Fire brigades need to put water on fires that crews cannot safely approach: burning halls, tunnels, gas bottles and battery stores. They want a remote-controlled tracked firefighting robot with a water cannon. It drives in from a safe distance, drags its own supply hose and aims a jet or fog while the operator watches by camera.

It works in radiant heat, spray, soot and rubble. The water equipment must lift off by hand without tools, so that the vehicle can carry other loads. A dead robot must be free to be towed out. Water pressure is outside the robot's control, so staying upright may not depend on a valve reacting in time.

We expect to sell 20 a year at a middle price: cost matters, but after safety. The maker is a general machine builder with sheet, welding, machining and printing shops. It can call on foundries, moulders, forges, heat treaters, platers and the usual component dealers.

| Need | Target or limit |
|---|---|
| Size when travelling | 1,700 long, 900 wide, 1,200 mm high at most |
| Dry mass | 250 kg |
| Speed on the level | at least 1.1 m/s |
| Slope | 25° |
| Hose drag | 800 N |
| Ground clearance | at least 50 mm |
| Hose connection | Storz B on G 2½ |
| Water | 10 bar working; at least 800 L/min at 8 bar |
| Aim | 100° to each side; 10° down to 65° up; at least 10°/s |
| Stability | upright on level ground at 10 bar, in any aim |
| Loss of power or radio | water shut within 10 s |
| Running time | 2 h of mixed duty, from 48 V station chargers |
| Protection | IP65 |

The designer's answer:

## Recoil sets the nozzle, and the weight

A jet at 8 bar leaves at about 40 m/s. A ring gap of 400 mm² with 5 % loss passes 400 × 40 × 0.95 = 15.2 L/s, or 910 L/min. The recoil is 15.2 × 40 = 610 N, and 760 N at 10 bar. I size the structure for 800 N.

The worst aim is abeam and 15° down. The horizontal part, 734 N at 0.873 m, and the lift, 197 N at 0.368 m, tip the robot with 713 Nm. At 286 kg the weight holds back 286 × 9.81 × 0.368 = 1,032 Nm, a margin of 1.4. For a jet ahead it is about 1.6. A larger nozzle would spend that margin, and no valve has to save it. The 30 kg battery therefore lies on the hull floor.

## Layout choices

| Choice | Taken | Rejected, and why |
|---|---|---|
| Drive motors | right-angle gearboxes, motors pointing forward | In line across the hull: gearbox, motor, brake and encoder take about 326 mm a side, 652 in all, against 434 inside |
| Water equipment | a tray with four handles and four spring latches | Bolted to the hull: fewer pieces, but not removable without tools |
| Aiming gears | self-locking worms | Spur gears: recoil turns the nozzle back when power fails, so each axis needs a brake |
| Waterway | cast bodies with one bent core each | Welded elbows: many joints to keep square to two swivels |

The tray stands between stops with 2 mm of play at each end. The latch pins have 3.5 mm each way in their slots, so the stops take the recoil of a jet ahead, the deck's side bands that of a jet abeam, and the pins hold the tray down.

## Tracks that drag a hose

Each side has a 1.5 kW, 3,000 rpm motor and a 25:1 gearbox: 4.8 × 25 × 0.88 = 105 Nm. On the sprocket's 103 mm pitch radius that pulls 1,020 N, or 2,040 N for both. A 25° slope asks 1,180 N, plus about 250 N of rolling drag. The speed is 120 rpm × 0.648 m = 1.3 m/s.

The 35 mm shaft runs in two 6207 bearings, 35 mm apart, with the sprocket 47.5 mm beyond the outer one. The largest spring load, 4,950 N, and the pull at peak torque, 2,130 N, together bend it to 336 Nm / 4,209 mm³ = 80 MPa and put 16.7 kN on the outer bearing. That is 9 % above its static rating of 15.3 kN, so its races can dent. A roller bearing NJ 207, of the same size and rated at about 48 kN, must replace it before release; its life still needs a test. A bridge joins both gearboxes into one beam, so that track pull does not bend the hull's sides.

In reverse the idler carries twice the pull, 2,040 N. Its spring starts at 2,250 N, so it stays put at rated torque, and it gives 12 mm to a stone.

The hull's nose slopes at 45°. A square corner would stand 10 mm outside the tracks' front arc and meet a kerb first.

## Aiming against the jet

| Axis | Needs | Has |
|---|---|---|
| Pan | 760 N × 36 mm offset = 27 Nm | 4.5 Nm × 38 × 0.4 = 68 Nm |
| Tilt | jet passes through the axis; 8.4 kg, even if all at the tip, is 31 Nm | 68 Nm |
| Spray sleeve | seal friction, to be measured | 400 N |
| Shut-off valve | seat friction of a DN65 butterfly valve | matched 30 Nm actuator |

The swivel gearmotors turn at 80 rpm, which gives 12.6°/s. The worms' 5° lead locks when friction exceeds about 0.09. That must be proved under a pulsing jet.

With 800 N at the tilt axis, the pan's upper bearing takes 800 × 226.5 / 34 = 5.3 kN. Water at 10 bar adds 2.4 kN along the axis, on the lower one. The hollow spigot, 55 outside and 46 inside, sees about 22 MPa. Its bore is the waterway.

The nozzle sleeve slides 20 mm past a fixed baffle, forward for jet and back for fog. A strainer with 2 mm slots keeps coarse grit out of the gap, which is 2.7 mm at its narrowest.

## Materials and processes for twenty a year

Tooling must stay small, so most pieces come from sheet and bar.

| Family | Material | Process, and what it asks |
|---|---|---|
| Hull, guards | S235, 3 mm | laser, bend, weld, paint; inside radius 3 |
| Tow eye | S235, 10 mm | laser-cut, welded into the hull before painting |
| Deck, tray | aluminium 5052, 3 mm | laser, bend; the tray has corner reliefs, which also drain it |
| Hood | stainless 304, 1.5 mm | laser, bend; left bare |
| Feed pipe, pedestal | stainless 304 | sawn, laser-cut, welded |
| Track frames; tension yokes | S235; S355 | laser-cut, bent and welded; laser-cut and welded |
| Sprockets; their hubs | C45 | laser-cut and hardened; turned and broached |
| Drive shafts | 42CrMo4 | turned, keyways milled |
| Monitor body, elbow, swivel housings | aluminium A356 | sand cast, with draft, then milled |
| Worms | stainless 420 | turned, hardened, journals ground |
| Nozzle barrel and sleeve | aluminium 6061 | turned, hard anodised |
| Control box | aluminium 6061 | milled |
| Track slides | HDPE | milled |
| Nozzle bumper | EPDM | moulded in a small two-plate mould |

The rubber tracks, gearmotors, brakes, battery, valve, worm wheels, bearings, couplings, cameras and radio are bought.

## Stopping, towing and heat

The stop button and the radio stop cut the drives, drop the brakes and let a spring shut the water valve in 6 s. Each 8 Nm brake holds 200 Nm at its sprocket. A lever at the rear frees both brakes through cables for towing, and switches on the brakes then prevent driving and spraying.

While the valve is open the controller keeps both brakes on, so that the tracks cannot jerk at the hose. They come free once the valve reports itself shut, up to 6 s after the command.

The tow rope is shackled to a steel eye at the rear, because the deck's lashing eyes are only cut into 3 mm aluminium. The eye is the end of a 45 × 10 mm bar, which runs 280 mm into the hull and is welded to its floor and rear wall. I size it for 5,600 N, twice the robot's weight. Even straight to the side, that bends it to 5,600 N × 17 mm / 750 mm³ = 127 MPa, against a yield of 235 MPa. It ends inside the tracks' rear arc, so that it does not meet a kerb first.

A mast carries a sprinkler with seven 1.2 mm jets: 7.9 mm² × 40 m/s × 0.7 = 13 L/min over the monitor, hood, sides and rear deck.

## Cables and hose

The hose enters low at the rear, about 440 mm up, to keep its tipping lever short. One plug joins tray and hull. A coiled cable follows the pan; tilt leads leave a loose turn at the elbow. Lamp and aerial leads end in plugs under the deck, with enough slack to lift it.

## Assembly and service

1. Weld and paint the hull, fit the track frames, then the gearmotors and shaft cartridges.
2. Lever on the tracks with the idlers drawn back, tension them and fit the guards.
3. Fit electrics and battery, plug in the deck's leads and screw the deck down.
4. Build the water unit on the bench, set it between its stops and latch it.

With the guard off, one M16 bolt behind a window in each frame sets the track. A hatch in the hood reaches the junction box and the valve's hand override.

## Check against the brief

| Target | Verdict |
|---|---|
| Size 1,700 × 900 × 1,200 mm | Met: 1,530 × 775 × 1,087 mm travelling. The nozzle reaches about 1,260 high at 75° up |
| Mass 250 kg | Missed: estimated at 286 kg. At 250 kg the abeam margin would fall to about 1.27, so I ask the buyer to allow 286 kg |
| Speed 1.1 m/s | Met: 1.3 m/s |
| Slope 25° | Met on drive torque; needs grip of about 0.47 |
| Hose drag 800 N | Met on the level with the water off: 2,040 − 250 = 1,790 N; the 800 N need a grip of about 0.29. On a 25° slope only about 610 N is left, and while it sprays the tracks are braked and pull nothing (see stability) |
| Clearance 50 mm | Met: 58 mm |
| Connection | Met: Storz B on G 2½ |
| 10 bar | To be tested: the feed pipe sees only 12 MPa, but castings and swivel seals need a pressure test |
| Flow 800 L/min | 910 L/min calculated with 8 bar at the nozzle; to be tested. With 8 bar at the inlet, the way to the nozzle may lose 1.8 bar; that loss is to be worked out |
| Aim 100° each way, 10° down to 65° up, 10°/s | Met: 120° each way, 15° down to 75° up, 12.6°/s |
| Stability | Met by calculation: 1.4 abeam, about 1.15 if the hose also pulls 400 N sideways; tilt test to follow. That is too thin against a jerk, which a limit on the motors' pull does not hold back: so the tracks stay braked while it sprays, which leaves the 1.4, and the crew may not haul on the hose meanwhile |
| Shut within 10 s | Met for the jet on loss of power: 6 s. On loss of radio the receiver's time-out comes on top, and must be set below 4 s. Missed for the cooling sprinkler, which branches off ahead of the valve and keeps running if it is open. Question to the buyer: may its 13 L/min go on cooling a stranded robot? If not, a spring-shut valve must replace its cock |
| Two hours, 48 V | To be tested: 48 V × 60 Ah allows a mean of 1.44 kW. Charging takes about 5 h at 58 V and 12 A; whether the station chargers give that is to be asked of the buyer |
| IP65, radiant heat | To be tested |
| Tool-free removal | Met for latches and plug; the lift is to be weighed |
| Towing | Met by calculation: the brakes free by hand, and the steel eye at the rear takes 5,600 N. The deck's lashing eyes, whose strength is to be tested, are not for towing |
| Middle price | Not costed; suppliers' prices are to be gathered before release |

Weak spots still open: the coiled cable has no guide, so beyond 80° to one side it drapes on the control box, and at the other end it brushes the pan motor; a guide must be added. The sprinkler's cock must be opened by hand before the robot goes in; forgotten, it leaves the robot uncooled, so it belongs on the start-up check. 
One more: on ground with grip below about 0.28 the full jet can push the robot back, into the hose crew. The operator therefore opens the valve in steps of 5°, which its positioner allows, and throttles the jet when the camera shows the robot slide. The steps are that fine because a DN65 disc throttles a 400 mm² gap mostly below half open. While it sprays, nobody may stand on the side away from the jet.

design.py (build123d, millimetres) builds the pieces and their assembly, and ends with product, the parts list, where each made piece names the folder of its shop programs. Its other words: bodies: what moves as one, the first standing still; joins: how the copies of a body hold; joints: a tree, each at 0 in the pose drawn; stops: copies that meet at the end of a range; couples: gears, screws, belts and cables; rolls: how it runs on the floor; springs: their two ends; cables: drawn only; order: each copy with the way it comes from, and how far; show: about six seconds of the product at work; along: threaded on before the wire is fixed; slings: cloth or cord fast to two bodies; yearly: how many are made in a year; spec: the ratings, loads, sizes and flows of such a product; drives: what moves each axis; tools: tool points with their payload. Part 1 of 5:

FILE: design.py
"""Tracked fire-fighting robot: carrier, water module and monitor. x to the right, y forward, z up."""
from functools import cache
from math import acos, asin, atan, cos, degrees, hypot, pi, radians, sin, sqrt, tan

from build123d import *


SIDES = (1, -1)  # right, left
PITCH = {3: 0.5, 4: 0.7, 5: 0.8, 6: 1, 8: 1.25, 10: 1.5, 12: 1.75, 16: 2}
CLEAR = {3: 3.4, 4: 4.5, 5: 5.5, 6: 6.6, 8: 9, 10: 11, 12: 13.5}
CORE = {3: 2.5, 4: 3.3, 5: 4.2, 6: 5, 8: 6.8, 10: 8.5, 12: 10.2, 16: 14}
sheet_t, bend_r, lead_in = 3, 3, 0.5
tight, keen, sliding = 0.015, 0.01, 0.06  # a bearing's outer ring in its seat; a journal in its inner ring; a keyed hub or a stub

# Rubber tracks 150 x 72 x 34
track_w, track_pitch, track_links, track_x = 150, 72, 34, 305
sprocket_teeth, axle_z = 9, 130
tread_r, carcass_r, horn_r, tooth_r = 90, 117, 70, 111
horn_in, horn_out, bar_l, window_w = 13, 27, 28, 24  # the sprocket's gaps are 31 wide at their root
pitch_r = sprocket_teeth * track_pitch / (2 * pi)
wheel_y = (track_links - sprocket_teeth) * track_pitch / 4  # idler at +, sprocket at -

# Hull
hull_half, hull_rear, hull_front, hull_floor, hull_top = 220, -530, 567, 58, 351
wall_step_z, rim_w = 90, 20
bow = 70  # the nose slopes back inside the tracks' arc, so that they meet a kerb first
deck_screw_ys, deck_screw_z = [-6 + 209 * k for k in range(-2, 3)], 318
member_w, member_t, member_l, member_hole_x = 25, 8, 420, 188
strap_ys, shelf_ys = (-50, 160), (284, 460)  # cross members under the battery and the electrics
member_top = hull_floor + sheet_t + member_t
bulkhead_top, nut_l, deck_nut_pilot = 200, 14, 10.5
gasket_size, gasket_room = (12, 7), 5  # the deck lies on the walls' edges, which set the squeeze
rim_top = hull_top - gasket_room
socket_x, socket_z, socket_window = 150, 257, (60, 35)
socket_holes = [(x, y) for x in (-41.5, 41.5) for y in (-16, 16)]  # bulkhead housing of size 10 B
socket_contacts, socket_coding = [(x, y) for x in range(-20, 21, 10) for y in (-8, 8)], [(s * 26, s * 13) for s in SIDES]
panel_xs, panel_z, panel_d = (-67, -10, 42), 273, 22  # stop button, key switch, service socket
front_fittings = ((0, 273), (-120, 273))  # driving camera and breather
tow_ys, tow_h, tow_t, tow_hole = (-570, -250), 45, 10, (-550, 86, 14)  # a bar on the floor, out through the rear wall; it ends inside the tracks' arc
switch_places = ((-120, -488), (-180, -488))  # isolator and brake release stand on the rim, in reach from above; their holes let a driver down to the bridge's bolts
switch_bay, bay_drain = (-79, -440), (-112, -92)  # the rim's rear left corner is a shelf this far, outside the gasket; it drains over the rear wall
isolator_size, isolator_posts, post_l, release_l = (56, 50), [(-16, -22), (16, -22)], 8, 60

# Deck
deck_z, deck_half, deck_rear, deck_front, ledge_z = 354, 281, -587, 580, 305
deck_slot_x, deck_slot_l = 245, 36
band_half, band_top, band_foot, band_gap = 288, 427, 303, 1
eye_ys, eye_z, eye_size = (-553, 547), 391, (30, 44)
latch_ys, latch_z, latch_boss_d, latch_boss_l, latch_travel, latch_reach = (-316, 413), 400, 34, 12, 12, 13
latch_slot = (17, 11)  # the pins find it wherever the module sits between its stops
stop_y, stop_t, stop_top, stop_ear_z = -372, 6, 431, 502
front_stop_y, front_stop_z, front_lamp_x, front_lamp_y = 463, 427, 172, 530
deck_glands = [(s * 140, 536) for s in SIDES]  # under the two lamps
aerial_at = (-165, -415)  # in sight of the operator, and shaded from the fire
switch_window, switch_window_at = (108, 70, 11), (-151, -493)
deck_stub, deck_plug_grip, deck_plug_l = 20, 8, 28  # each lead to the deck ends in a plug under it

# Track frames
frame_t, frame_half, frame_top, frame_foot = 4, 60, 175, 68
frame_rear, frame_web_end, frame_nose = -335, 320, 495
roller_ys, roller_d = [-13 + 146 * k for k in (-2, -1, 1, 2)], 94
roller_z = axle_z - tread_r + roller_d / 2
roller_half, roller_waist_d, roller_waist_half, roller_rim = 54, 48, 30, 5  # the waist clears the track's horns by 3
axle_d, axle_collar_d, axle_thread, axle_short = 20 + keen, 26, 26, 0.3  # the axle ends short, so that its bolts clamp the collars
wheel_bearing, wheel_seal, roller_bore = (20, 42, 12), (28, 42, 7), 36  # the rollers' 6004 and its lip seal
idler_bearing, idler_seal, hub_bore = (20, 47, 14), (28, 47, 7), 42  # the idlers' 6204 and its lip seal
wheel_stack = 29  # from a wheel's middle to the outer face of its bearings
wheel_seat, idler_seat, hub_half = wheel_stack - wheel_bearing[2], wheel_stack - idler_bearing[2], wheel_stack + 0.5 + wheel_seal[2]
collar_groove, collar_ring_at, collar_tongue = (2, 1.2), 4, (6, 3)  # an O-ring 20 x 1.5 near each collar's outer end; the idler's collars key into the yoke
pad_ys, pad_z, pad_l, pad_h, pad_pitch = (-113, 223), 150, 90, 40, 50
pad_t = track_x - frame_half - hull_half
disc_t, disc_bore, disc_circle, hub_flange_d, hub_flange_t = 20, 58, 76, 94, 10  # sprocket and idler
idler_recoil, idler_slack = 12, 25  # how far the idler gives to a stone, and is drawn back to change a track
guide_t, guide_span, guide_h, axle_flats = 12, (390, 485), 48, 16
yoke_half, yoke_t, yoke_span, yoke_heights, yoke_eye = 37.6, 6, (331, 356), (126, 166), 18  # a blow of 25 kN on the idler bends the bar to 200 MPa
roller_collar_end, idler_collar_end = frame_half - frame_t, yoke_half - 0.1
tension_z, lug_y, lug_t, lug_foot, tension_d, seat_t = 141, 195, 15, 105, 22, 6
spring_l, spring_d, spring_wire, spring_coils, spring_preload = 88, 48, 9, 5, 10  # 2250 N as fitted and 4950 N on the stop; the track pulls with 2 x 1020 N
tension_threads, spanner_window = (26, 58), (26, 66)  # a 24 mm spanner swings 40 degrees in the window
slide_y, slide_l, slide_half, slide_top, slide_rib = 27, 105, 52, 198, 22
slide_screw_ys, keel_t, keel_ys, keel_room = (slide_y - 30, slide_y + 30), 20, (-232, -95), 5
keel_seat, limiter_d, limiter_flange = lug_foot - 33, 9, (14, 1.5)  # a screw holds the lower slide under the lug, through a sleeve that takes its preload
plate_y, plate_size, plate_z, plate_pitch, axle_plate = -6, (146, 52), 104, 100, (340, 40, 96)
guard_half, guard_top, guard_flange, guard_hole_d = 380, 181, 22, 33
guard_bolt_ys, guard_screw_ys, guard_screw_z = roller_ys[1:3], [328 + 41 * k for k in range(4)], 133
guard_gap = guard_half - sheet_t - track_x - frame_half
rail_span, rail_h = (268, 468), 30  # stiffens both legs of the idler's fork

# Final drives, measured outward from the hull's side
drive_bearing = (35, 72, 17)  # 6207
drive_pilot_d, drive_pilot_l, drive_flange_d, drive_flange_t, drive_body_d, drive_body_l = 84, 8, 136, 10, 88, 56
drive_holes = [(54 * cos(radians(a)), 54 * sin(radians(a))) for a in (45, 135, 225, 315)]
drive_seats = (-6, 29)  # where the two bearings begin
drive_ring_d, drive_ring_groove = 124.5, (3.2, 1.9)  # face seal, outside the screws
shaft_d, shaft_inner_d, shaft_start, shaft_end, shaft_thread = 35 + keen, 30, -100, 104, 24
shaft_keys = ((8, 7, 50, -60), (10, 8, 40, 80))  # DIN 6885: width, height, length, place
seal_land_d, seal_land, land_groove = 45, (drive_seats[1] + drive_bearing[2], drive_body_l + 2), (2.7, 1.6)  # the lip seal's sleeve, with an O-ring 35 x 2 inside
sprocket_at = track_x - hull_half - disc_t / 2
gearbox_size, gearbox_axis, gearbox_neck, gear_ratio = 120, -70, 110, 25
bridge_w, bridge_h, bridge_reach, bridge_pitch = 116, 26, 195, (60, 76)
motor_d, motor_l, motor_flange, motor_hole, motor_box, brake_d, brake_l = 104, 150, 110, 46, 68, 84, 36
release_at, release_arm, release_angle, release_pull = 15, 76, 8, 10  # the brake's release lever and its cable
release_switch_top, release_switch_at = 62, 28

# Electrics in the hull
battery_size, battery_y, strap_w = (340, 330, 236), 55, 40
cushion_l, cushion_t, cushion_room, cushion_x = 50, 6, 4, 140  # the straps press on the pack's corners
shelf_t, shelf_half, shelf_span = 4, 198, (238, 503)
shelf_rows = (284, 412)
shelf_z = member_top + shelf_t
UNITS = {  # width, length, height, terminals, places on the shelf
    "Motor controller": (110, 136, 55, [(x, -58) for x in (-46, -26, -4, 20, 42)], [(s * 122, shelf_rows[1]) for s in SIDES]),
    "Charge relay": (26, 56, 40, [(0, 18), (0, -18), (0, 0)], [(-166, shelf_rows[0])]),
    "Charge fuse": (30, 56, 30, [(0, -18), (0, 18)], [(-136, shelf_rows[0])]),
    "Main fuse": (36, 56, 36, [(0, -18), (0, 18)], [(-100, shelf_rows[0])]),
    "Contactor": (56, 56, 70, [(0, -18), (8, 18), (-8, 18), (-18, -18)], [(-48, shelf_rows[0])]),
    "Converter fuse": (30, 56, 30, [(0, -18), (0, 18)], [(0, shelf_rows[0])]),
    "Converter": (74, 56, 32, [(-24, -18), (24, 18), (-24, 18), (24, -18)], [(58, shelf_rows[0])]),
    "Safety relay": (45, 56, 90, [*[(-11, y) for y in (-18, -6, 6, 18)], *[(11, y) for y in (-18, 0, 18)]], [(122, shelf_rows[0])]),
    "Run relay": (30, 56, 44, [(0, -18), (-7, 18), (7, 18)], [(163, shelf_rows[0])]),
}
REAR_UNITS = {  # the same, on the gearbox bridge
    "Video transmitter": (56, 56, 30, [(-16, -18), (16, 18)], [(-66, 0)]),
    "Radio receiver": (56, 56, 30, [(16, 18), (0, 18), (-16, 0)], [(0, 0)]),
    "Inclinometer": (40, 56, 26, [(-10, 18)], [(58, 0)]),
}
pole_x, pole_z, pole_l = 120, 196, 14
unit_ear, unit_ear_t, plug_h = 7, 4, 10.5
board_t, carrier_board, carrier_board_y, standoff_h = 1.6, (110, 140), shelf_rows[1], 10
carrier_board_holes = [(x, y) for x in (-50, 50) for y in (-65, 65)]
CARRIER_PLUGS = {"supply": (-28, -58), "relay": (0, -58), "radio": (28, -58), "left drive": (-46, -48), "right drive": (46, -48), "left brake": (-46, -33), "right brake": (46, -33),
                 "left socket": (-46, -16), "right socket": (46, 6), "inclinometer": (-46, 2), "video": (-46, 22), "service": (-46, 42),
                 "left lamp": (-28, 58), "camera": (0, 58), "right lamp": (28, 58), "run": (4, -16)}
plug_peg_d, PLUG_PEGS = 1.8, {"supply": (5.62, 3.48), "run": (5.62, 5.33)}  # locating pegs of the Mega-Fit headers, from their middles

# Water module
tray_t, tray_half, tray_rear, tray_front, tray_top = 3, 283.5, -370, 461, 484
tray_floor = deck_z + tray_t
handle_d, handle_span, handle_ys, handle_rise, handle_reach, handle_lean, handle_r = 12, 168, (-188, 296), 18, 42, 50, 18
foot_l, foot_h, foot_pitch = 190, 20, 76
foot_x, foot_z = tray_half - tray_t - handle_d / 2, tray_top - foot_h / 2
hood_t, hood_rear, hood_front, hood_top, hood_shoulder, hood_foot, hood_top_half = 1.5, -196, 454, 623, 560, 455, 211
hood_half = foot_x - handle_d / 2
foot_screw_ys = [y + k * foot_pitch / 2 for y in handle_ys for k in (-1, 1)]  # the first lies behind the hood
beacon_y, coil_gland, lamp_y, lamp_gland = -128, (20, -50), -292, (30, 560)
lamp_pivot_z, umbilical_x, umbilical_z = 17, 124, 520
bracket_half, bracket_rear, bracket_front, bracket_screws = 68, -328, -173, [(-50, -184), (50, -184)]
holder_y, holder_top, holder_xs, holder_studs = -247, 644, (90, 107, 141, 226), [(112, -270), (204, -270)]
junction_size, junction_at, junction_gland_h = (80, 110, 55), (-124, -20), 16
hatch_at, hatch_size, hatch_opening = (-124, 60), (160, 340), (130, 290)  # over the junction box and the valve's hand override
hatch_screws = [(hatch_at[0] + x, hatch_at[1] + y) for x in (-60, 60) for y in (-158, 158)]
JUNCTION = {"umbilical": (14, 0, 30), "valve": (-25, 40, 16), "monitor": (-25, 14, 18), "beacon": (-25, -14, 15), "lamp": (-25, -40, 15)}  # its plugs: x, y, size
pipe_d, pipe_wall, pipe_z, pipe_kink_y, inlet_droop = 76.1, 3, 477, -430, 6  # DN65
inlet_l, inlet_thread_d, inlet_thread_l, inlet_pitch = 92, 75.2, 26, 2.309  # G 2 1/2
strainer_seat, strainer_cone, strainer_slots = (70, 28, 30), (63, 32, 110), (32, 2)  # behind the first Storz joint; what passes its slots passes the nozzle
collar_t, collar_r, collar_bolts = 8, 52, [(-62, 455), (62, 455)]
mast_y, mast_d, mast_wall, mast_span, weld_socket = -386, 21.3, 3.6, (593, 1019), (26.5, 30)
cock_l, cock_ball_z = 34, 10
sprinkler_jets = [(0, 26), *[(s * turn, dip) for turn, dip in ((18, 42), (50, 62), (120, 70)) for s in SIDES]]  # from ahead, and down: monitor, hood, sides, rear deck
half_inch, half_inch_pitch, drain_y = 20.96, 1.814, -280  # G 1/2
elbow_r, flange_d, flange_t, valve_t = 95, 185, 14, 46  # DN65, drilled to PN16
flange_holes = [(72.5 * cos(radians(a)), 72.5 * sin(radians(a))) for a in (45, 135, 225, 315)]
pedestal_t, pedestal_half, pedestal_top, pedestal_l, pedestal_foot, pedestal_toe = 4, 238, 588, 120, (-110, 120), 34
web_h, web_haunch, web_heel = 48, 100, 24
pedestal_studs = [(s * (pedestal_half + 20), y) for s in SIDES for y in (-92, 60)]

# Monitor; a swivel is measured along its axis from its dry face
pan_y, pan_z, tilt_x, tilt_z, tilt_angle = 322, 633, -24, 873, 12
pan_range, tilt_range, overrun = (-120, 120), (-15, 75), 3  # the stops lie just outside both ranges
valve_y = pan_y - elbow_r - flange_t - valve_t / 2
swivel_d, swivel_l, swivel_lip_d, swivel_cavity_d, ring_d, ring_span = 108, 58, 67, 84, 86, (43, 63)
rib_x, rib_d = 52, 10
swivel_bearing, swivel_seats = (55, 80, 13), (7, 41)  # 61911
swivel_seat, swivel_stack = swivel_bearing[1] - tight, swivel_seats[1] + swivel_bearing[2]
swivel_holes = {1: [(x, y) for x in (-16, 16) for y in (-45, 45)], -1: [(x, y) for x in (-45, 45) for y in (-16, 16)]}  # beside the waterway, by the housing's hand
swivel_screw_seat, swivel_thread, weep_d, weep_at = 12, 9.5, 3, 55.6
ring_weep_d, ring_weep_at = 2, 56  # the bearing ring's own weep holes stay clear of its shoulder
spigot_d, spigot_bore, spigot_end, gland_d = 55, 46, 71, 59.4
spigot_face, tilt_flange_d, stub_d, stub_l, stub_seal_at = -12, 94, 58, 10, 5.5
base_holes = [(s * 48 * sin(radians(a)), 48 * cos(radians(a))) for a in (22, 68, 114) for s in SIDES]  # round the pipe's elbow
elbow_circle, elbow_seat, elbow_thread = 78, 4.5, 13
stop_r, stop_pin, stop_reach, stop_groove, dowel_depth = 40.5, (8, 20), 3, (8.6, 4), 6  # one pin clocks each spigot and ends its travel
stop_at = (0, -stop_r)
cord, groove_w, groove_depth, wheel_key = 2.5, 3.3, 2, (6, 4, 20, 30.5)
module, wheel_teeth, worm_d, worm_half, worm_at, wheel_face, backlash = 2, 38, 23, 18, 30, 14, 0.14
lead_angle = asin(module / worm_d)
worm_lead, wheel_d = pi * module / cos(lead_angle), wheel_teeth * module / cos(lead_angle)
worm_offset = (worm_d + wheel_d) / 2
worm_bearing, worm_seal, worm_seat, worm_ends, worm_end_d, worm_flat = (12, 28, 8), (12, 22, 7), 22, (-50, 55), 10, 4  # 7001
worm_journal, worm_thrust_rim = worm_bearing[0] + keen, (19.5, 2.5)  # the inner ring's high shoulder faces the worm
worm_shim = (23, 27.9, 1)  # under the motor's nose; peeled from 1.5 in leaves of 0.025 until the worm has no float
boss_d, boss_end, motor_face, motor_ear, gearmotor_d, gearmotor_l = 42, 38, 56, 38, 62, 176
ear_thread, ear_drill = 7, 12  # the tapping drill goes through the outer ear
worm_steps, worm_flats, motor_seal_at = (-worm_seat - worm_bearing[2], boss_end + 0.5), (-34, boss_end + 1), 6
hex_af, hex_l = 19, 16
waterway_d, waterway_bore, waterway_r, waterway_rise, waterway_neck = 72, 52, 42, 89, 8
port_d, port_h, port_thread = 34, 75, 8
box_bosses, box_boss_y, box_pad = [(-70, 119), (-38, 119)], -68, ((62, 40), (-55, 122))  # x, and z from the pan's dry face
box_size, box_at, lid_t = (80, 76, 104), (-52, 112), 20
box_pocket, box_floor, lid_floor, box_rebate, box_gasket_t, entry_seat = (68, 68, 16, [(2, 0)]), 8, 5, (2.5, 1), 1.5, 5.5
box_screws, lid_seat, status_at = [(x, y) for x in (-35, 35) for y in (-33, 33)], 15.5, (12, 26)
monitor_board, monitor_board_x, monitor_board_z, entry_z, entry_pitch = (64, 108), 26, 64, 69, 56
monitor_board_holes = [(x, y) for x in (-14, 14) for y in (50, -28)]
side_seal, vent_d, vent_z = (3.6, 7.5, 1), 12, 60
ENTRIES = {"supply": (-14, 0, 8), "pan motor": (-4, -11.5, 6), "tilt motor": (-4, 11.5, 6), "camera": (5, -7, 5), "pressure": (5, 7, 4), "spray": (14, 0, 4)}  # place and cable

# Nozzle, measured along its axis from the tilt axis
nozzle_x, outlet_at, outlet_d, outlet_r, elbow_d = 36, 78, 64, 44, 80
barrel_d, barrel_collar, barrel_collar_d, lock_nut = 66, (158, 184), 88, (70, 11)
barrel_thread, barrel_pitch, barrel_thread_span, pilot_d, pilot_span, pilot_seal_at = 50, 1.5, (62, 90), 46, (48, 57), 52.5
barrel_core = barrel_thread - 1.6
pilot_lead = (barrel_core - pilot_d - sliding) / 2
barrel_bore, barrel_slide_d, barrel_end = 38, 62, 356
barrel_seals, throat_d, spider_span, stem_d = (236, 326), 47, (286, 298), 16
stem_seat, stem_thread = 2, 18  # a recess in the spider centres the baffle
sliding_groove = 2.15  # 12 % of squeeze, so that the sleeve runs lightly
chamber_d, chamber_l = 44, 24  # slows the water before the spider
baffle_gap, baffle_cone = 4, 10.5  # a ring of 400 mm2: 910 l/min and 610 N of recoil at 8 bar, 760 N at 10 bar
sleeve_span, sleeve_d, sleeve_flat, sleeve_screws, spray_range = (200, 382), 88, 42, (322, 340), (-16, 4)
bumper_d, bumper_seat_d, bumper_l = 112, 84, 20
barb_span, barb_h = (1.5, 5), 0.4  # the bumper's lip and its groove
anchor_t, anchor_holes = 6, [(38.5 * cos(radians(a)), 38.5 * sin(radians(a))) for a in (90, 215, 335)]
ram_at, actuator_block, actuator_top = (52, 36), (312, 356), 14
lead_feet, lead_grip = ((44, 92, 62, 26, 16), (90, 332, actuator_top, 20, 14)), 8  # the heat sleeve's ends: x, y, z, width, depth
arm_t, arm_h, arm_span, arm_screws, arm_thread = 6, 42, (52, 112), [(24, 64), (48, 64)], 12
camera_at, camera_d, camera_span, clamp_ys, clamp_screw_x = (-170, 66), 66, (26, 145), (64, 100), -120


# Features

def rod(d, z0, z1, at=((0, 0),), mode=Mode.ADD):
    with Locations(*[(x, y, min(z0, z1)) for x, y in at]):
        Cylinder(d / 2, abs(z1 - z0), align=(Align.CENTER, Align.CENTER, Align.MIN), mode=mode)


def bore(d, z0, z1, at=((0, 0),)):
    rod(d, z0, z1, at, Mode.SUBTRACT)


def block(xs, ys, zs, mode=Mode.ADD):
    with Locations((sum(xs) / 2, sum(ys) / 2, sum(zs) / 2)):
        Box(abs(xs[1] - xs[0]), abs(ys[1] - ys[0]), abs(zs[1] - zs[0]), mode=mode)


def drilled(plane, d, depth, at=((0, 0),)):
    """Holes that go into the plane's face."""
    with Locations(plane):
        bore(d, 0, -depth, at)


def tapped(plane, m, depth, at=((0, 0),)):
    """Blind threads, drilled three pitches deeper."""
    drilled(plane, m, depth, at)
    drilled(plane, CORE[m], depth + 3 * PITCH[m], at)


def rims(part, *circles):
    """The round edges about z at each (diameter, z)."""
    return [e for e in part.edges().filter_by(GeomType.CIRCLE) for d, z in circles
            if abs(2 * e.radius - d) < 1e-3 and (e.arc_center - Vector(0, 0, z)).length < 1e-3]


def inner_groove(d, z, w, depth):
    bore(d + 2 * depth, z - w / 2, z + w / 2)


def blend(part, r):
    """Rounds the inside corners that the last feature made."""
    fillet(part.edges(Select.NEW), r)


def lead_into(plane, d, size=1):
    """The chamfer at the mouth of a bore."""
    with Locations(plane):
        Cone(d / 2 - size, d / 2 + size, 2 * size, align=(Align.CENTER, Align.CENTER, Align.MAX), mode=Mode.SUBTRACT)


def outline(points, plane=Plane.XY):
    """A polygon; a third number rounds that corner."""
    with BuildSketch(plane) as sketch:
        Polygon(*[p[:2] for p in points], align=None)
        for x, y, r in (p for p in points if len(p) == 3):
            fillet(sketch.vertices().sort_by_distance((x, y, 0))[0], r)
    return sketch.sketch


def mirrored(half):
    """The corners of a symmetric outline from those of its right half."""
    return [*half, *[(-p[0], *p[1:]) for p in reversed(half) if p[0]]]


def rounded(w, h, r, at=((0, 0),), plane=Plane.XY):
    with BuildSketch(plane) as sketch:
        with Locations(*at):
            if 2 * r < min(w, h):
                RectangleRounded(w, h, r)
            else:
                SlotOverall(max(w, h), min(w, h), rotation=90 * (h > w))
    return sketch.sketch


def hexagon(af, z=0):
    with BuildSketch(Plane.XY.offset(z)) as sketch:
        RegularPolygon(af / 2, 6, major_radius=False)
    return sketch.sketch


def folded(points, t, r, plane):
    """The section of a bent sheet: its metal lies left of the line through the points."""
    p = [Vector(*q) for q in points]
    left = [Vector(0, 0, 1).cross(b - a).normalized() for a, b in zip(p, p[1:])]
    near, far = [points[0]], [tuple(p[0] + left[0] * t)[:2]]
    for corner, a, b in zip(p[1:], left, left[1:]):
        outer = a.cross(b).Z > 0
        near.append((corner.X, corner.Y, r + t * outer))
        far.append((*tuple(corner + (a + b) * (t / (1 + a.dot(b))))[:2], r + t * (not outer)))
    return outline([*near, points[-1], tuple(p[-1] + left[-1] * t)[:2], *reversed(far)], plane)


def spun(points):
    """The half section, as (diameter, z), of a piece that is round about z."""
    return outline([(p[0] / 2, *p[1:]) for p in points], Plane.XZ)


def across(y):
    """The upright plane at y, with x and z as its axes; it faces the rear."""
    return Plane.XZ.offset(-y)


def along(x, s=1):
    """The upright plane at x, with y and z as its axes; s = -1 faces left, upside down."""
    return Plane((s * x, 0, 0), (0, 1, 0), (s, 0, 0))


def radial(angle, r, z):
    """The plane that touches a cylinder about z."""
    way = Vector(cos(radians(angle)), sin(radians(angle)))
    return Plane(way * r + Vector(0, 0, z), (0, 0, 1), way)


def circle_of(d, count, start=0):
    return [(d / 2 * cos(radians(start + 360 * k / count)), d / 2 * sin(radians(start + 360 * k / count))) for k in range(count)]


# Standard parts

@cache
def make_cap_screw(m, length):  # ISO 4762
    d = {3: 5.5, 4: 7, 5: 8.5, 6: 10, 8: 13, 12: 18}[m]
    with BuildPart() as part:
        revolve(spun([(0, -length), (0.8 * m, -length), (m, 0.1 * m - length), (m, 0), (d, 0), (d, 0.9 * m), (0.9 * d, m), (0, m)]))
        extrude(hexagon(0.75 * m, m), -0.55 * m, mode=Mode.SUBTRACT)
    return part.part


@cache
def make_button_screw(m, length):  # ISO 7380
    d, h = {3: 5.7, 4: 7.6, 5: 9.5, 6: 10.5, 8: 14}[m], 0.55 * m
    with BuildPart() as part:
        revolve(spun([(0, -length), (0.8 * m, -length), (m, 0.1 * m - length), (m, 0), (d, 0), (d, 0.55 * h, 0.6 * h), (0.8 * m, h), (0, h)]))
        extrude(hexagon(0.6 * m, h), -0.6 * h, mode=Mode.SUBTRACT)
    return part.part


@cache
def make_hex_bolt(m, length):  # ISO 4017
    af, h = {8: (13, 5.3), 10: (16, 6.4), 12: (18, 7.5), 16: (24, 10)}[m]
    with BuildPart() as part:
        extrude(hexagon(af), h)
        revolve(spun([(af, h), (1.2 * af, h), (1.2 * af, h - 0.06 * af)]), mode=Mode.SUBTRACT)
        rod(m, -length, 0)
        chamfer(rims(part, (m, -length)), 0.6)
    return part.part


@cache
def make_set_screw(m, length):  # ISO 4026
    with BuildPart() as part:
        rod(m, -length, 0)
        chamfer(rims(part, (m, -length)), 0.1 * m)
        extrude(hexagon(m / 2), -0.4 * length, mode=Mode.SUBTRACT)
    return part.part


@cache
def make_threaded_rod(m, length):  # DIN 976
    with BuildPart() as part:
        rod(m, -length, 0)
        chamfer(rims(part, (m, -length)), 0.6)
    return part.part


@cache
def make_nut(m, af, h, collar=0):  # with a collar: ISO 10511
    with BuildPart() as part:
        extrude(hexagon(af), h)
        if collar:
            rod(0.94 * af, h, h + collar)
        bore(m, 0, h + collar)
    return part.part


@cache
def make_ring(inner, outer, h):  # washers, plain rings and springs
    with BuildPart() as part:
        rod(outer, 0, h)
        bore(inner, 0, h)
    return part.part


@cache
def make_circlip(inner, outer, h):  # DIN 471 and 472
    with BuildPart() as part:
        add(make_ring(inner, outer, h))
        block((-outer, 0), (-2.5, 2.5), (0, h), Mode.SUBTRACT)
    return part.part


@cache
def make_pin(d, length):  # dowels, studs, stand-offs and magnets
    with BuildPart() as part:
        rod(d, 0, length)
        chamfer(rims(part, (d, length)), 0.1 * d)
    return part.part


@cache
def make_clinch_nut():  # M6
    with BuildPart() as part:
        rod(8.7, -0.9, 0)
        rod(11, 0, 4)
        bore(6, -0.9, 4)
    return part.part


@cache
def make_o_ring(inner, section):
    with BuildPart() as part:
        Torus((inner + section) / 2, section / 2)
    return part.part


def make_inner_ring(bearing):
    d, outer, w = bearing
    return make_ring(d, d + 0.32 * (outer - d), w)


def make_outer_ring(bearing):  # with its balls and seals
    d, outer, w = bearing
    with BuildPart() as part:
        rod(outer, 0, w)
        bore(d + 0.32 * (outer - d) + 0.06, 0, w)
        for z in (0, w - 0.3):
            bore(outer - 0.32 * (outer - d), z, z + 0.3)
    return part.part


@cache
def make_key(w, h, length):  # DIN 6885 A, lying along z on its underside x = 0
    with BuildPart() as part:
        extrude(rounded(w, length, w / 2, plane=along(0)), h)
    return part.part


@cache
def make_gland(m, af, cable):
    with BuildPart() as part:
        rod(m, -8, 0)
        extrude(hexagon(af), 4)
        rod(0.9 * m, 4, 6)
        extrude(hexagon(af, 6), 0.5 * m)
        rod(0.95 * af, 6 + 0.5 * m, 10 + 0.6 * m)
        fillet(rims(part, (0.95 * af, 10 + 0.6 * m)), 2)
        bore(cable + 0.4, -8, 10 + 0.6 * m)
    return part.part


# Hull

def make_tub():
    with BuildPart() as part:
        section = [(-hull_half, hull_top), (-hull_half, hull_floor), (hull_half, hull_floor), (hull_half, hull_top)]
        extrude(folded(section, sheet_t, bend_r, across(hull_front)), hull_front - hull_rear)
        wall, through = along(hull_half), 2 * hull_half
        drilled(wall, deck_nut_pilot, through, [(y, deck_screw_z) for y in deck_screw_ys])
        drilled(wall, CLEAR[12], through, [(y + k * pad_pitch / 2, pad_z) for y in pad_ys for k in SIDES])
        drilled(wall, drive_pilot_d + 0.4, through, [(-wheel_y, axle_z)])
        drilled(wall, CLEAR[8], through, [(u - wheel_y, v + axle_z) for u, v in drive_holes])
        bend = sheet_t + bend_r
        toe = hull_front + sheet_t - bow + bend
        nose = [(toe, hull_floor), (hull_front, hull_floor), (hull_front, hull_floor + bow - sheet_t), (toe, hull_floor + bend)]
        extrude(outline(nose, along(0)), hull_half, both=True, mode=Mode.SUBTRACT)
    return part.part


def wall_outline(step):  # flush with the hull's sides, 10 from the tracks
    inner = hull_half - sheet_t
    return outline(mirrored([(inner, hull_floor, 2), (inner, step), (hull_half, step), (hull_half, hull_top)]), across(0))


def make_rear_wall():
    with BuildPart() as part:
        extrude(wall_outline(wall_step_z), sheet_t)
        face = across(-sheet_t)
        extrude(rounded(*socket_window, 3, [(s * socket_x, socket_z) for s in SIDES], face), -sheet_t, mode=Mode.SUBTRACT)
        drilled(face, CLEAR[4], sheet_t, [(s * socket_x + u, socket_z + v) for s in SIDES for u, v in socket_holes])
        drilled(face, panel_d + 0.3, sheet_t, [(x, panel_z) for x in panel_xs])
        block(bay_drain, (-sheet_t, 0), (rim_top, hull_top), Mode.SUBTRACT)
        foot, half = hull_floor + sheet_t, tow_t / 2 + 0.2
        block((-half, half), (-sheet_t, 0), (foot, foot + tow_h + 0.2), Mode.SUBTRACT)
    return part.part


def make_tow_eye():  # the floor takes its pull, the rear wall keeps it upright
    (rear, front), foot, (y, z, d) = tow_ys, hull_floor + sheet_t, tow_hole
    with BuildPart() as part:
        extrude(outline([(rear, foot, 25), (front, foot), (front, foot + tow_h), (rear, foot + tow_h, 19)], along(0)), tow_t / 2, both=True)
        drilled(along(tow_t / 2), d, tow_t, [(y, z)])
    return part.part


def make_front_wall():  # y = 0 on its face; its sloping foot stands on the floor, between the sides
    with BuildPart() as part:
        section = [(sheet_t - bow, hull_floor + sheet_t), (0, hull_floor + bow), (0, hull_top)]
        extrude(folded(section, sheet_t, bend_r, along(0)), hull_half, both=True)
        extrude(wall_outline(hull_floor + bow + 12), bow, mode=Mode.INTERSECT)
        fillet(part.edges().filter_by(lambda edge: abs(edge.length - sheet_t) < 1e-3).group_by(Axis.Z)[0], 1.5 * bend_r)
        drilled(across(-sheet_t), panel_d + 0.3, sheet_t, front_fittings)
    return part.part


def rim_outline(inset, r):
    """A line that runs round inside the hull's walls."""
    return rounded(2 * (hull_half - inset), hull_front - hull_rear + 2 * (sheet_t - inset), r, [(0, (hull_front + hull_rear) / 2)])


def dry_outline(inset, r, bay_r):
    """The same, but round the switches' bay."""
    half, rear, front = hull_half - inset, hull_rear - sheet_t + inset, hull_front + sheet_t - inset
    x, y = (v - rim_w + inset for v in switch_bay)
    return outline([(half, rear, r), (half, front, r), (-half, front, r), (-half, y, r), (x, y, bay_r), (x, rear, r)])


def make_rim():
    with BuildPart() as part:
        extrude(rim_outline(sheet_t, 1), -sheet_t)
        extrude(dry_outline(rim_w, 14, 14), -sheet_t, mode=Mode.SUBTRACT)
        bore(panel_d + 0.3, -sheet_t, 0, switch_places)
    return part.part


def make_deck_gasket():  # a hollow profile, which 180 N close all round
    (w, h), inset = gasket_size, sheet_t + 4
    with BuildPart() as part:
        extrude(dry_outline(inset, 16 + w, 16), h)
        extrude(dry_outline(inset + w, 16, 16 + w), h, mode=Mode.SUBTRACT)
        fillet(part.faces().sort_by(Axis.Z)[-1].edges(), 2)
    return part.part


def make_cross_member():
    with BuildPart() as part:
        block((-member_l / 2, member_l / 2), (-member_w / 2, member_w / 2), (-member_t, 0))
        bore(6, -member_t, 0, [(s * member_hole_x, 0) for s in SIDES])
    return part.part


def make_bulkhead():  # ties the sides where the track frames bear, and stops the battery
    half, floor = hull_half - sheet_t, hull_floor + sheet_t
    with BuildPart() as part:
        extrude(outline(mirrored([(half - 8, floor), (half, floor + 8), (half, bulkhead_top)]), across(0)), sheet_t / 2, both=True)
        windows = [(k * 130, (floor + bulkhead_top) / 2) for k in (-1, 0, 1)]
        extrude(rounded(108, 90, 30, windows, across(0)), sheet_t, both=True, mode=Mode.SUBTRACT)
    return part.part


def make_deck_nut():  # closed, so that no water passes its screw
    with BuildPart() as part:
        rod(deck_nut_pilot, -2, 0)
        rod(24, 0, 2)
        rod(14, 0, nut_l)
        bore(8, -2, nut_l - 2)
    return part.part


# Deck

def make_deck():
    with BuildPart() as part:
        section = [(deck_front, ledge_z), (deck_front, deck_z), (deck_rear, deck_z), (deck_rear, ledge_z)]
        extrude(folded(section, sheet_t, bend_r, along(0)), deck_half, both=True)
        fillet(part.edges().filter_by(Axis.Y).group_by(Axis.Z)[0], 14)
        for s in SIDES:  # drain and lashing slots through the bends
            for y in (deck_rear, deck_front):
                block((s * deck_slot_x - deck_slot_l / 2, s * deck_slot_x + deck_slot_l / 2), (y - 9, y + 9), (deck_z - 14, deck_z), Mode.SUBTRACT)
        drilled(Plane.XY.offset(deck_z), 16.3, sheet_t, deck_glands)
        drilled(Plane.XY.offset(deck_z), 12.3, sheet_t, [aerial_at])
        extrude(rounded(*switch_window, [switch_window_at], Plane.XY.offset(deck_z)), -sheet_t, mode=Mode.SUBTRACT)
    return part.part


def make_band(s):
    inner, under, setback = hull_half + band_gap, deck_z - 2 * sheet_t, sheet_t + bend_r
    with BuildPart() as part:
        section = [(inner + sheet_t, band_foot), (inner + sheet_t, under), (band_half, under), (band_half, band_top)]
        extrude(folded(section, sheet_t, bend_r, across(deck_front)), deck_front - deck_rear)
        rear, front = deck_rear + setback, deck_front - setback
        side = [(rear, band_foot, 8), (front, band_foot, 8), (front, deck_z + 4), (deck_front, deck_z + 4, 3), (deck_front, band_top, 20),
                (deck_rear, band_top, 20), (deck_rear, deck_z + 4, 3), (rear, deck_z + 4)]
        extrude(outline(side, along(0)), band_half, mode=Mode.INTERSECT)
        face = along(band_half)
        extrude(rounded(*eye_size, eye_size[0] / 2, [(y, eye_z) for y in eye_ys], face), -sheet_t, mode=Mode.SUBTRACT)
        drilled(face, 17, sheet_t, [(y, latch_z) for y in latch_ys])
        drilled(along(inner + sheet_t), CLEAR[8] + 1, sheet_t, [(y, deck_screw_z) for y in deck_screw_ys])
        if s < 0:
            mirror(about=Plane.YZ, mode=Mode.REPLACE)
    return part.part


def make_rear_stop():
    edge = band_half - sheet_t - 0.3
    with BuildPart() as part:
        half = [(edge, deck_z), (edge, band_top), (272, stop_ear_z, 5), (233, stop_ear_z, 5), (230, stop_top, 3), (92, stop_top, 70), (0, 378, 95)]
        extrude(outline(mirrored(half), across(0)), stop_t)
    return part.part


def make_front_stop():  # carries the front lamps
    with BuildPart() as part:
        section = [(front_lamp_y + 20, front_stop_z), (front_stop_y, front_stop_z), (front_stop_y, deck_z)]
        extrude(folded(section, sheet_t, bend_r, along(0)), band_half - sheet_t - 0.3, both=True)
        drilled(Plane.XY.offset(front_stop_z), CLEAR[8], sheet_t, [(s * front_lamp_x, front_lamp_y) for s in SIDES])
        drilled(Plane.XY.offset(front_stop_z), 12.3, sheet_t, deck_glands)
    return part.part


def keyed_stub():
    """The threaded socket under the deck that takes a plug."""
    rod(12, -deck_stub, 0)
    bore(8, -deck_stub, deck_plug_grip - deck_stub)
    block((3, 5), (-1, 1), (-deck_stub, deck_plug_grip - deck_stub))


def make_aerial():
    with BuildPart() as part:
        revolve(spun([(0, 0), (54, 0), (48, 22, 10), (0, 22)]))
        keyed_stub()
    return part.part


def make_deck_socket():  # a lamp's lead ends in its gland
    with BuildPart() as part:
        add(make_gland(16, 19, 5))
        keyed_stub()
    return part.part


def make_deck_plug(cable):  # z = 0 on the socket's end
    with BuildPart() as part:
        revolve(spun([(0, 0), (12, 0), (12, deck_plug_grip), (16, deck_plug_grip), (16, -4), (14, -4), (14, -16), (10, -deck_plug_l), (0, -deck_plug_l)]))
        rod(7.8, 0, deck_plug_grip - 1)
        block((2.9, 5), (-1.1, 1.1), (0, deck_plug_grip), Mode.SUBTRACT)
        bore(cable + 0.4, -deck_plug_l, -10)
    return part.part


def make_grommet():
    with BuildPart() as part:
        rod(12.3, -sheet_t, 0)
        for z in (0, -sheet_t - 2):
            rod(17, z, z + 2)
        bore(5.4, -sheet_t - 2, 2)
    return part.part


def make_latch_boss():
    with BuildPart() as part:
        rod(latch_boss_d, 0, latch_boss_l)
        chamfer(rims(part, (latch_boss_d, latch_boss_l)), 2)
        bore(16, 0, latch_boss_l)
    return part.part


def make_latch():  # z = 0 on the boss
    with BuildPart() as part:
        rod(16, -latch_boss_l, 35)
        extrude(hexagon(24), 8)
        bore(10.1, -latch_boss_l, 10 + latch_travel)
        bore(6.1, 0, 35)
    return part.part


def make_latch_pin():
    with BuildPart() as part:
        rod(10, -latch_boss_l - latch_reach, 10)
        chamfer(rims(part, (10, -latch_boss_l - latch_reach)), 1)
        rod(6, 10, 35)
        rod(15, 35, 46)
        with Locations(radial(0, 0, 41)):
            rod(7, 0, 48)
        fillet(part.faces().sort_by(Axis.X)[-1].edges(), 3)
    return part.part


# Running gear; x = 0 is the middle of a track

def track_place(s):
    """The wheel centre's line and the outward way at s along the pitch line, from the rear."""
    quarter, run = pi * pitch_r / 2, 2 * wheel_y
    s = (s + quarter) % (track_links * track_pitch)
    for y, start in ((-wheel_y, -180), (wheel_y, 0)):
        if s < 2 * quarter:
            return Pos(0, y, 0) * Rot(-start - degrees(s / pitch_r), 0, 0)
        if s < 2 * quarter + run:
            return Pos(0, y - (s - 2 * quarter) * y / wheel_y, 0) * Rot(-start - 180, 0, 0)
        s -= 2 * quarter + run


def make_track():
    links = [track_place(k * track_pitch) for k in range(track_links)]
    cores = [track_place((k + 0.5) * track_pitch) for k in range(track_links)]
    loop = lambda r: rounded(2 * (wheel_y + r), 2 * r, r, plane=along(0))
    with BuildPart() as lug:
        extrude(outline([(-33, carcass_r - 6), (33, carcass_r - 6), (21, axle_z), (-21, axle_z)], along(0)), track_w / 2)
        extrude(outline([(window_w / 2 + 1, -14), (34, -33), (track_w / 2, -33), (track_w / 2, 33), (34, 33), (window_w / 2 + 1, 14)]), axle_z, mode=Mode.INTERSECT)
        extrude(outline([(track_w / 2 - 12, axle_z), (track_w / 2, axle_z), (track_w / 2, carcass_r + 7)], across(0)), 40, both=True, mode=Mode.SUBTRACT)
    with BuildPart() as horns:
        for x in (horn_in, -horn_out):
            extrude(outline([(-17, tread_r + 1), (-6, horn_r), (6, horn_r), (17, tread_r + 1)], along(x)), horn_out - horn_in)
    with BuildPart() as windows:  # the steel-cored bars between them keep their length round the wheels
        extrude(loop(axle_z), window_w / 2, both=True)
        with Locations(*cores):
            block((-window_w, window_w), (-bar_l / 2, bar_l / 2), (horn_r, axle_z + 1), Mode.SUBTRACT)
    with BuildPart() as part:
        extrude(loop(carcass_r), track_w / 2, both=True)
        extrude(loop(tread_r), track_w / 2, both=True, mode=Mode.SUBTRACT)
        add([*[p * lug.part for p in links], *[p * Rot(0, 0, 180) * lug.part for p in cores], *[p * horns.part for p in cores]])
        extrude(loop(axle_z), track_w / 2, both=True, mode=Mode.INTERSECT)
        add(windows.part, mode=Mode.SUBTRACT)
    return part.part


def plate_holes():
    return [(plate_y + k * plate_pitch / 2, plate_z - 6) for k in SIDES]


def make_track_frame():
    with BuildPart() as part:
        section = [(frame_half, frame_foot), (frame_half, frame_top), (-frame_half, frame_top), (-frame_half, frame_foot)]
        extrude(folded(section, frame_t, frame_t, across(frame_nose)), frame_nose - frame_rear)
        nose_top, nose_foot = axle_z + 30, axle_z - 30
        side = [(frame_rear, frame_foot, 12), (frame_web_end, frame_foot), (wheel_y - 40, nose_foot), (frame_nose, nose_foot, 12), (frame_nose, nose_top, 12),
                (frame_web_end, nose_top, 4), (frame_web_end, frame_top), (frame_rear, frame_top)]
        extrude(outline(side, along(0)), frame_half, both=True, mode=Mode.INTERSECT)
        leg, (w, h) = along(frame_half), spanner_window
        drilled(leg, 12.5, 2 * frame_half, [(y, roller_z) for y in roller_ys])
        drilled(leg, 4, 2 * frame_half, plate_holes())
        extrude(rounded(w, h, 6, [(lug_y - 1 - w / 2, frame_top - 2 * frame_t - 5 - h / 2)], leg), -2 * frame_half, mode=Mode.SUBTRACT)
        drilled(Plane.XY.offset(frame_top), CLEAR[6], frame_t, [(0, y) for y in (*keel_ys, *slide_screw_ys)])
    return part.part


def make_frame_pad():
    with BuildPart() as part:
        block((-pad_l / 2, pad_l / 2), (-pad_h / 2, pad_h / 2), (0, pad_t))
        bore(12, 0, pad_t, [(k * pad_pitch / 2, 0) for k in SIDES])
    return part.part


def make_tension_lug():  # ties the frame's legs and takes the spring's thrust; y = 0 on its rear face
    half, top = frame_half - frame_t, frame_top - frame_t
    with BuildPart() as part:
        extrude(outline(mirrored([(keel_t, lug_foot), (half, lug_foot + 15), (half, top - 6), (half - 6, top)]), across(0)), -lug_t)
        drilled(across(0), tension_d + 0.5, lug_t, [(0, tension_z)])
        tapped(Plane((0, lug_t / 2, lug_foot), z_dir=(0, 0, -1)), 6, 15)
    return part.part


def make_tension_sleeve():  # cages the spring against the lug; turned by its bolt, it runs along the yoke's screw; the preload stays as it is, and its friction keeps the setting
    seat = lug_t + spring_l
    with BuildPart() as part:
        rod(tension_d, 0, seat)
        rod(spring_d - 2 * spring_wire - 2, lug_t + idler_recoil, seat)  # guides the spring and ends the recoil
        rod(spring_d, seat, seat + seat_t)
        chamfer(rims(part, (tension_d, 0), (spring_d, seat + seat_t)), lead_in)
        for face, depth in zip((Plane.XY.reverse(), Plane.XY.offset(seat + seat_t)), tension_threads):
            tapped(face, 16, depth)
    return part.part


def make_yoke_bar():  # z forward along its screw, y down
    with BuildPart() as part:
        block((-yoke_half, yoke_half), [tension_z - z for z in yoke_heights], (0, yoke_span[1] - yoke_span[0]))
        bore(16, 0, yoke_span[1] - yoke_span[0])
    return part.part


def make_yoke_arm(flats=2 * yoke_eye):  # passes over the last roller when the idler is drawn back
    low, high = yoke_heights
    with BuildSketch(along(0) * Pos(wheel_y, axle_z)) as eye:
        Circle(idler_bearing[0] / 2 + 0.1)
        Rectangle(2 * yoke_eye, flats, mode=Mode.INTERSECT)
        Rectangle(yoke_eye + 1, collar_tongue[0] + 0.3, align=(Align.MIN, Align.CENTER))  # for the collar's tongue
    with BuildPart() as part:
        side = [(yoke_span[0], low), (yoke_span[0] + idler_slack, low), (wheel_y - 30, axle_z - yoke_eye), (wheel_y + yoke_eye, axle_z - yoke_eye, 12),
                (wheel_y + yoke_eye, axle_z + yoke_eye, 12), (yoke_span[1], high), (yoke_span[0], high)]
        extrude(outline(side, along(0)), yoke_t / 2, both=True)
        extrude(eye.sketch, yoke_t, both=True, mode=Mode.SUBTRACT)
    return part.part


def make_keyed_arm():  # stops the axle on its way in, with its flats level
    return make_yoke_arm(axle_flats + 0.3)


def make_axle_guide():
    (rear, front), half, slot = guide_span, guide_h / 2, axle_flats / 2 + 0.2
    end = wheel_y - idler_slack - idler_bearing[0] / 2 - 1
    with BuildPart() as part:
        upper = [(rear, half, 4), (front, half, 4), (front, slot + 2), (front - 4, slot), (end, slot, 3)]
        extrude(outline([*[(y, -z, *r) for y, z, *r in upper], *reversed(upper)], along(0)), guide_t / 2, both=True)
    return part.part


def make_recoil_spring():
    return make_ring(spring_d - 2 * spring_wire, spring_d, spring_l)


def make_leg_rail():
    with BuildPart() as part:
        block(rail_span, (-rail_h / 2, rail_h / 2), (0, guard_gap))
    return part.part


def make_guard_rail():
    with BuildPart() as part:
        add(make_leg_rail())
        bore(5, 0, guard_gap, [(y, 0) for y in guard_screw_ys])
    return part.part


def make_guard_spacer():
    with BuildPart() as part:
        rod(24, hood_t, guard_gap)
        bore(13, hood_t, guard_gap)
        chamfer(rims(part, (24, hood_t), (24, guard_gap)), lead_in)
    return part.part


def make_guard(s):
    rear, front, lip_rear, lip_front = -522, 485, -493, 453
    with BuildPart() as part:
        section = [(guard_half, 50), (guard_half, guard_top), (guard_half - guard_flange, guard_top)]
        extrude(folded(section, sheet_t, bend_r, across(front)), front - rear)
        side = [(lip_rear, guard_top), (lip_rear, 169), (rear, 150, 30), (rear, 100, 30), (-474, 57, 35), (-312, 94, 480), (-168, 59, 45), (-7, 160, 165),
                (152, 61, 25), (310, 99, 480), (462, 64, 20), (front, 88, 25), (front, 155, 25), (lip_front, 172), (lip_front, guard_top)]
        extrude(outline(side, along(0)), guard_half, mode=Mode.INTERSECT)
        face = along(guard_half)
        drilled(face, guard_hole_d, sheet_t, [(-wheel_y, axle_z)])
        drilled(face, CLEAR[12], sheet_t, [(y, roller_z) for y in guard_bolt_ys])
        drilled(face, CLEAR[5], sheet_t, [(y, guard_screw_z) for y in guard_screw_ys])
        drilled(face, 6, sheet_t, [(-161, 143), (175, 143)])
        if s < 0:
            mirror(about=Plane.YZ, mode=Mode.REPLACE)
    return part.part


def make_axle_plate():
    length, h, z = axle_plate
    with BuildPart() as part:
        extrude(rounded(length, h, 4, [(sum(guard_bolt_ys) / 2, z)], along(0)), hood_t)
        drilled(along(hood_t), CLEAR[12], hood_t, [(y, roller_z) for y in guard_bolt_ys])
        drilled(along(hood_t), CLEAR[4], hood_t, plate_holes())
    return part.part

def make_type_plate():
    with BuildPart() as part:
        extrude(rounded(*plate_size, 2, [(plate_y, plate_z)], along(0)), hood_t)
        drilled(along(hood_t), CLEAR[4], hood_t, plate_holes())
    return part.part


def wheel_bores(part, bearing, between):
    """The seats of a wheel's two bearings and lip seals."""
    seat = bearing[1] - tight
    for k in SIDES:
        bore(seat, k * (wheel_stack - bearing[2]), k * hub_half)
    bore(between, -hub_half, hub_half)
    chamfer(rims(part, *[(seat, k * hub_half) for k in SIDES]), lead_in)


def make_roller():
    with BuildPart() as part:
        rod(roller_waist_d, -roller_half, roller_half)
        for k in SIDES:
            rod(roller_d, k * roller_waist_half, k * roller_half)
            bore(roller_d - 2 * roller_rim, k * hub_half, k * roller_half)
        chamfer(rims(part, *[(roller_d, k * z) for k in SIDES for z in (roller_waist_half, roller_half)]), 2)
        wheel_bores(part, wheel_bearing, roller_bore)
    return part.part


def make_collar(end, beyond=0):  # keeps a bearing's inner ring on its place; the lip seal runs on it, and an O-ring seals it to the axle
    with BuildPart() as part:
        rod(wheel_seal[0], wheel_stack, end + beyond)
        bore(axle_d + 0.04, wheel_stack, end + beyond)
        chamfer(rims(part, (wheel_seal[0], wheel_stack)), 1)
        inner_groove(axle_d, end - collar_ring_at, *collar_groove)
    return part.part


def make_roller_collar():
    return make_collar(roller_collar_end)


def make_idler_collar():  # its tongue keeps it from turning with the seal
    (w, length), r = collar_tongue, idler_seal[0] / 2
    with BuildPart() as part:
        add(make_collar(idler_collar_end, length))
        for xs, ys in (((-r, 0), (-r, r)), *[((0, r), (k * w / 2, k * r)) for k in SIDES]):
            block(xs, ys, (idler_collar_end, idler_collar_end + length), Mode.SUBTRACT)
    return part.part


def make_bearing_spacer():
    return make_ring(idler_bearing[0] + 0.2, axle_collar_d, 2 * idler_seat)


def make_roller_axle():
    half = roller_collar_end - axle_short
    with BuildPart() as part:
        rod(axle_d, -half, half)
        rod(axle_collar_d, -wheel_seat, wheel_seat)
        chamfer(rims(part, (axle_d, -half), (axle_d, half)), 1)
        for k in SIDES:
            tapped(Plane((0, 0, k * half), z_dir=(0, 0, k)), 12, axle_thread)
    return part.part


def make_idler_pin():
    d, half = idler_bearing[0] - keen, frame_half - frame_t - 0.4
    with BuildPart() as part:
        rod(d, -half, half)
        chamfer(rims(part, (d, -half), (d, half)), 1)
    return part.part


def make_idler_axle():  # shut in between the frame's legs; its flats slide 11.6 deep in the guides
    with BuildPart() as part:
        add(make_idler_pin())
        for j in SIDES:
            for k in SIDES:
                block((-axle_d, axle_d), (j * axle_flats / 2, j * axle_d), (k * idler_collar_end, k * frame_half), Mode.SUBTRACT)
    return part.part


def make_idler_hub():
    with BuildPart() as part:
        rod(disc_bore, -hub_half, hub_half)
        rod(hub_flange_d, disc_t / 2, disc_t / 2 + hub_flange_t)
        chamfer(rims(part, *[(disc_bore, k * hub_half) for k in SIDES]), lead_in)
        wheel_bores(part, idler_bearing, hub_bore)
        bore(8, disc_t / 2, disc_t / 2 + hub_flange_t, circle_of(disc_circle, 3))
    return part.part


def make_idler():
    with BuildPart() as part:
        rod(2 * tread_r, 0, disc_t)
        bore(disc_bore + 0.3, 0, disc_t)
        bore(CLEAR[8], 0, disc_t, circle_of(disc_circle, 3))
        bore(24, 0, disc_t, circle_of(126, 9, 20))
    return part.part


def make_sprocket():
    with BuildPart() as part:
        rod(2 * tread_r, 0, disc_t)
        tooth = outline([(tread_r - 4, -17), (pitch_r - 3, -14, 20), (tooth_r, -6, 3), (tooth_r, 6, 3), (pitch_r - 3, 14, 20), (tread_r - 4, 17)])
        extrude([Rot(0, 0, 180 + 360 * k / sprocket_teeth) * tooth.face() for k in range(sprocket_teeth)], disc_t)
        bore(disc_bore + 0.3, 0, disc_t)
        bore(CLEAR[8], 0, disc_t, circle_of(disc_circle, 6, 30))
        bore(24, 0, disc_t, circle_of(132, sprocket_teeth, 180))
    return part.part


def make_upper_slide():
    with BuildPart() as part:
        for half, top in ((slide_half, slide_top), (slide_rib / 2, axle_z + tread_r - 0.5)):
            h = top - frame_top
            extrude(outline(mirrored([(slide_l / 2, 0), (slide_l / 2, h - 8), (slide_l / 2 - 8, h)]), along(0)), half, both=True)
        holes = [(0, y - slide_y) for y in slide_screw_ys]
        bore(CLEAR[6], 0, h, holes)
        bore(11, slide_top - frame_top, h, holes)
    return part.part


def make_lower_slide():  # runs between the track's horns and under the rollers' waists; between them it stands against the frame
    foot, back, top = axle_z - tread_r + 1, roller_z - roller_waist_d / 2 - 2, frame_top - frame_t
    rear, front = roller_ys[0] - 15, roller_ys[-1] + 45
    lug, room = lug_y + lug_t / 2, roller_waist_d / 2 + keel_room
    towers = [p for a, b, z in zip(roller_ys, roller_ys[1:], (top, top, lug_foot)) for p in ((a + room, back, 8), (a + room, z), (b - room, z), (b - room, back, 8))]
    with BuildPart() as part:
        extrude(outline([(rear, back), (rear, foot + 10), (rear + 20, foot), (front - 20, foot), (front, foot + 10), (front, back), *reversed(towers)], along(0)), keel_t / 2, both=True)
        tapped(Plane.XY.offset(top), 6, 20, [(0, y) for y in (*keel_ys, *slide_screw_ys)])
        bore(limiter_d + 0.2, foot, lug_foot, [(0, lug)])
        bore(limiter_flange[0] + 1, foot, keel_seat, [(0, lug)])
    return part.part


def make_limiter():
    with BuildPart() as part:
        rod(limiter_d, 0, lug_foot - keel_seat)
        rod(limiter_flange[0], -limiter_flange[1], 0)
        bore(CLEAR[6], -limiter_flange[1], lug_foot - keel_seat)
    return part.part


# Final drive; z = 0 on the hull's side, x forward

def make_housing_blank():
    seat, w = drive_bearing[1] - tight, drive_bearing[2]
    with BuildPart() as part:
        rod(drive_pilot_d, -drive_pilot_l, 0)
        rod(drive_flange_d, 0, drive_flange_t)
        rod(drive_body_d, 0, drive_body_l)
        bore(seat, -drive_pilot_l, drive_seats[0] + w)
        bore(seat, drive_seats[1], drive_body_l)
        bore(64, 0, drive_body_l)
        chamfer(rims(part, (drive_pilot_d, -drive_pilot_l), (seat, -drive_pilot_l), (seat, drive_body_l), (drive_body_d, drive_body_l), (drive_flange_d, drive_flange_t)), 1)
    return part.part


def make_drive_housing():
    with BuildPart() as part:
        add(make_housing_blank())
        bore(CLEAR[8], 0, drive_flange_t, drive_holes)
        width, depth = drive_ring_groove
        add(make_ring(drive_ring_d - width, drive_ring_d + width, depth), mode=Mode.SUBTRACT)
    return part.part


def key_seat(d, key):
    """The radius at which a key's underside lies."""
    return d / 2 - 0.6 * key[1]


def make_drive_shaft():
    step = drive_seats[0] - 8
    with BuildPart() as part:
        rod(shaft_inner_d, shaft_start, step)
        rod(shaft_d, step, shaft_end)
        rod(42, drive_seats[0] + drive_bearing[2], drive_seats[1])
        chamfer(rims(part, (shaft_inner_d, shaft_start), (shaft_d, step), (shaft_d, shaft_end)), 1)
        with Locations((0, 0, drive_seats[0] - 1.6)):  # DIN 471 groove
            add(make_ring(33, shaft_d, 1.6), mode=Mode.SUBTRACT)
        for d, key in zip((shaft_inner_d, shaft_d), shaft_keys):
            extrude(rounded(key[0], key[2], key[0] / 2, [(0, key[3])], along(key_seat(d, key))), key[1], mode=Mode.SUBTRACT)
        tapped(Plane.XY.offset(shaft_end), 12, shaft_thread)
    return part.part
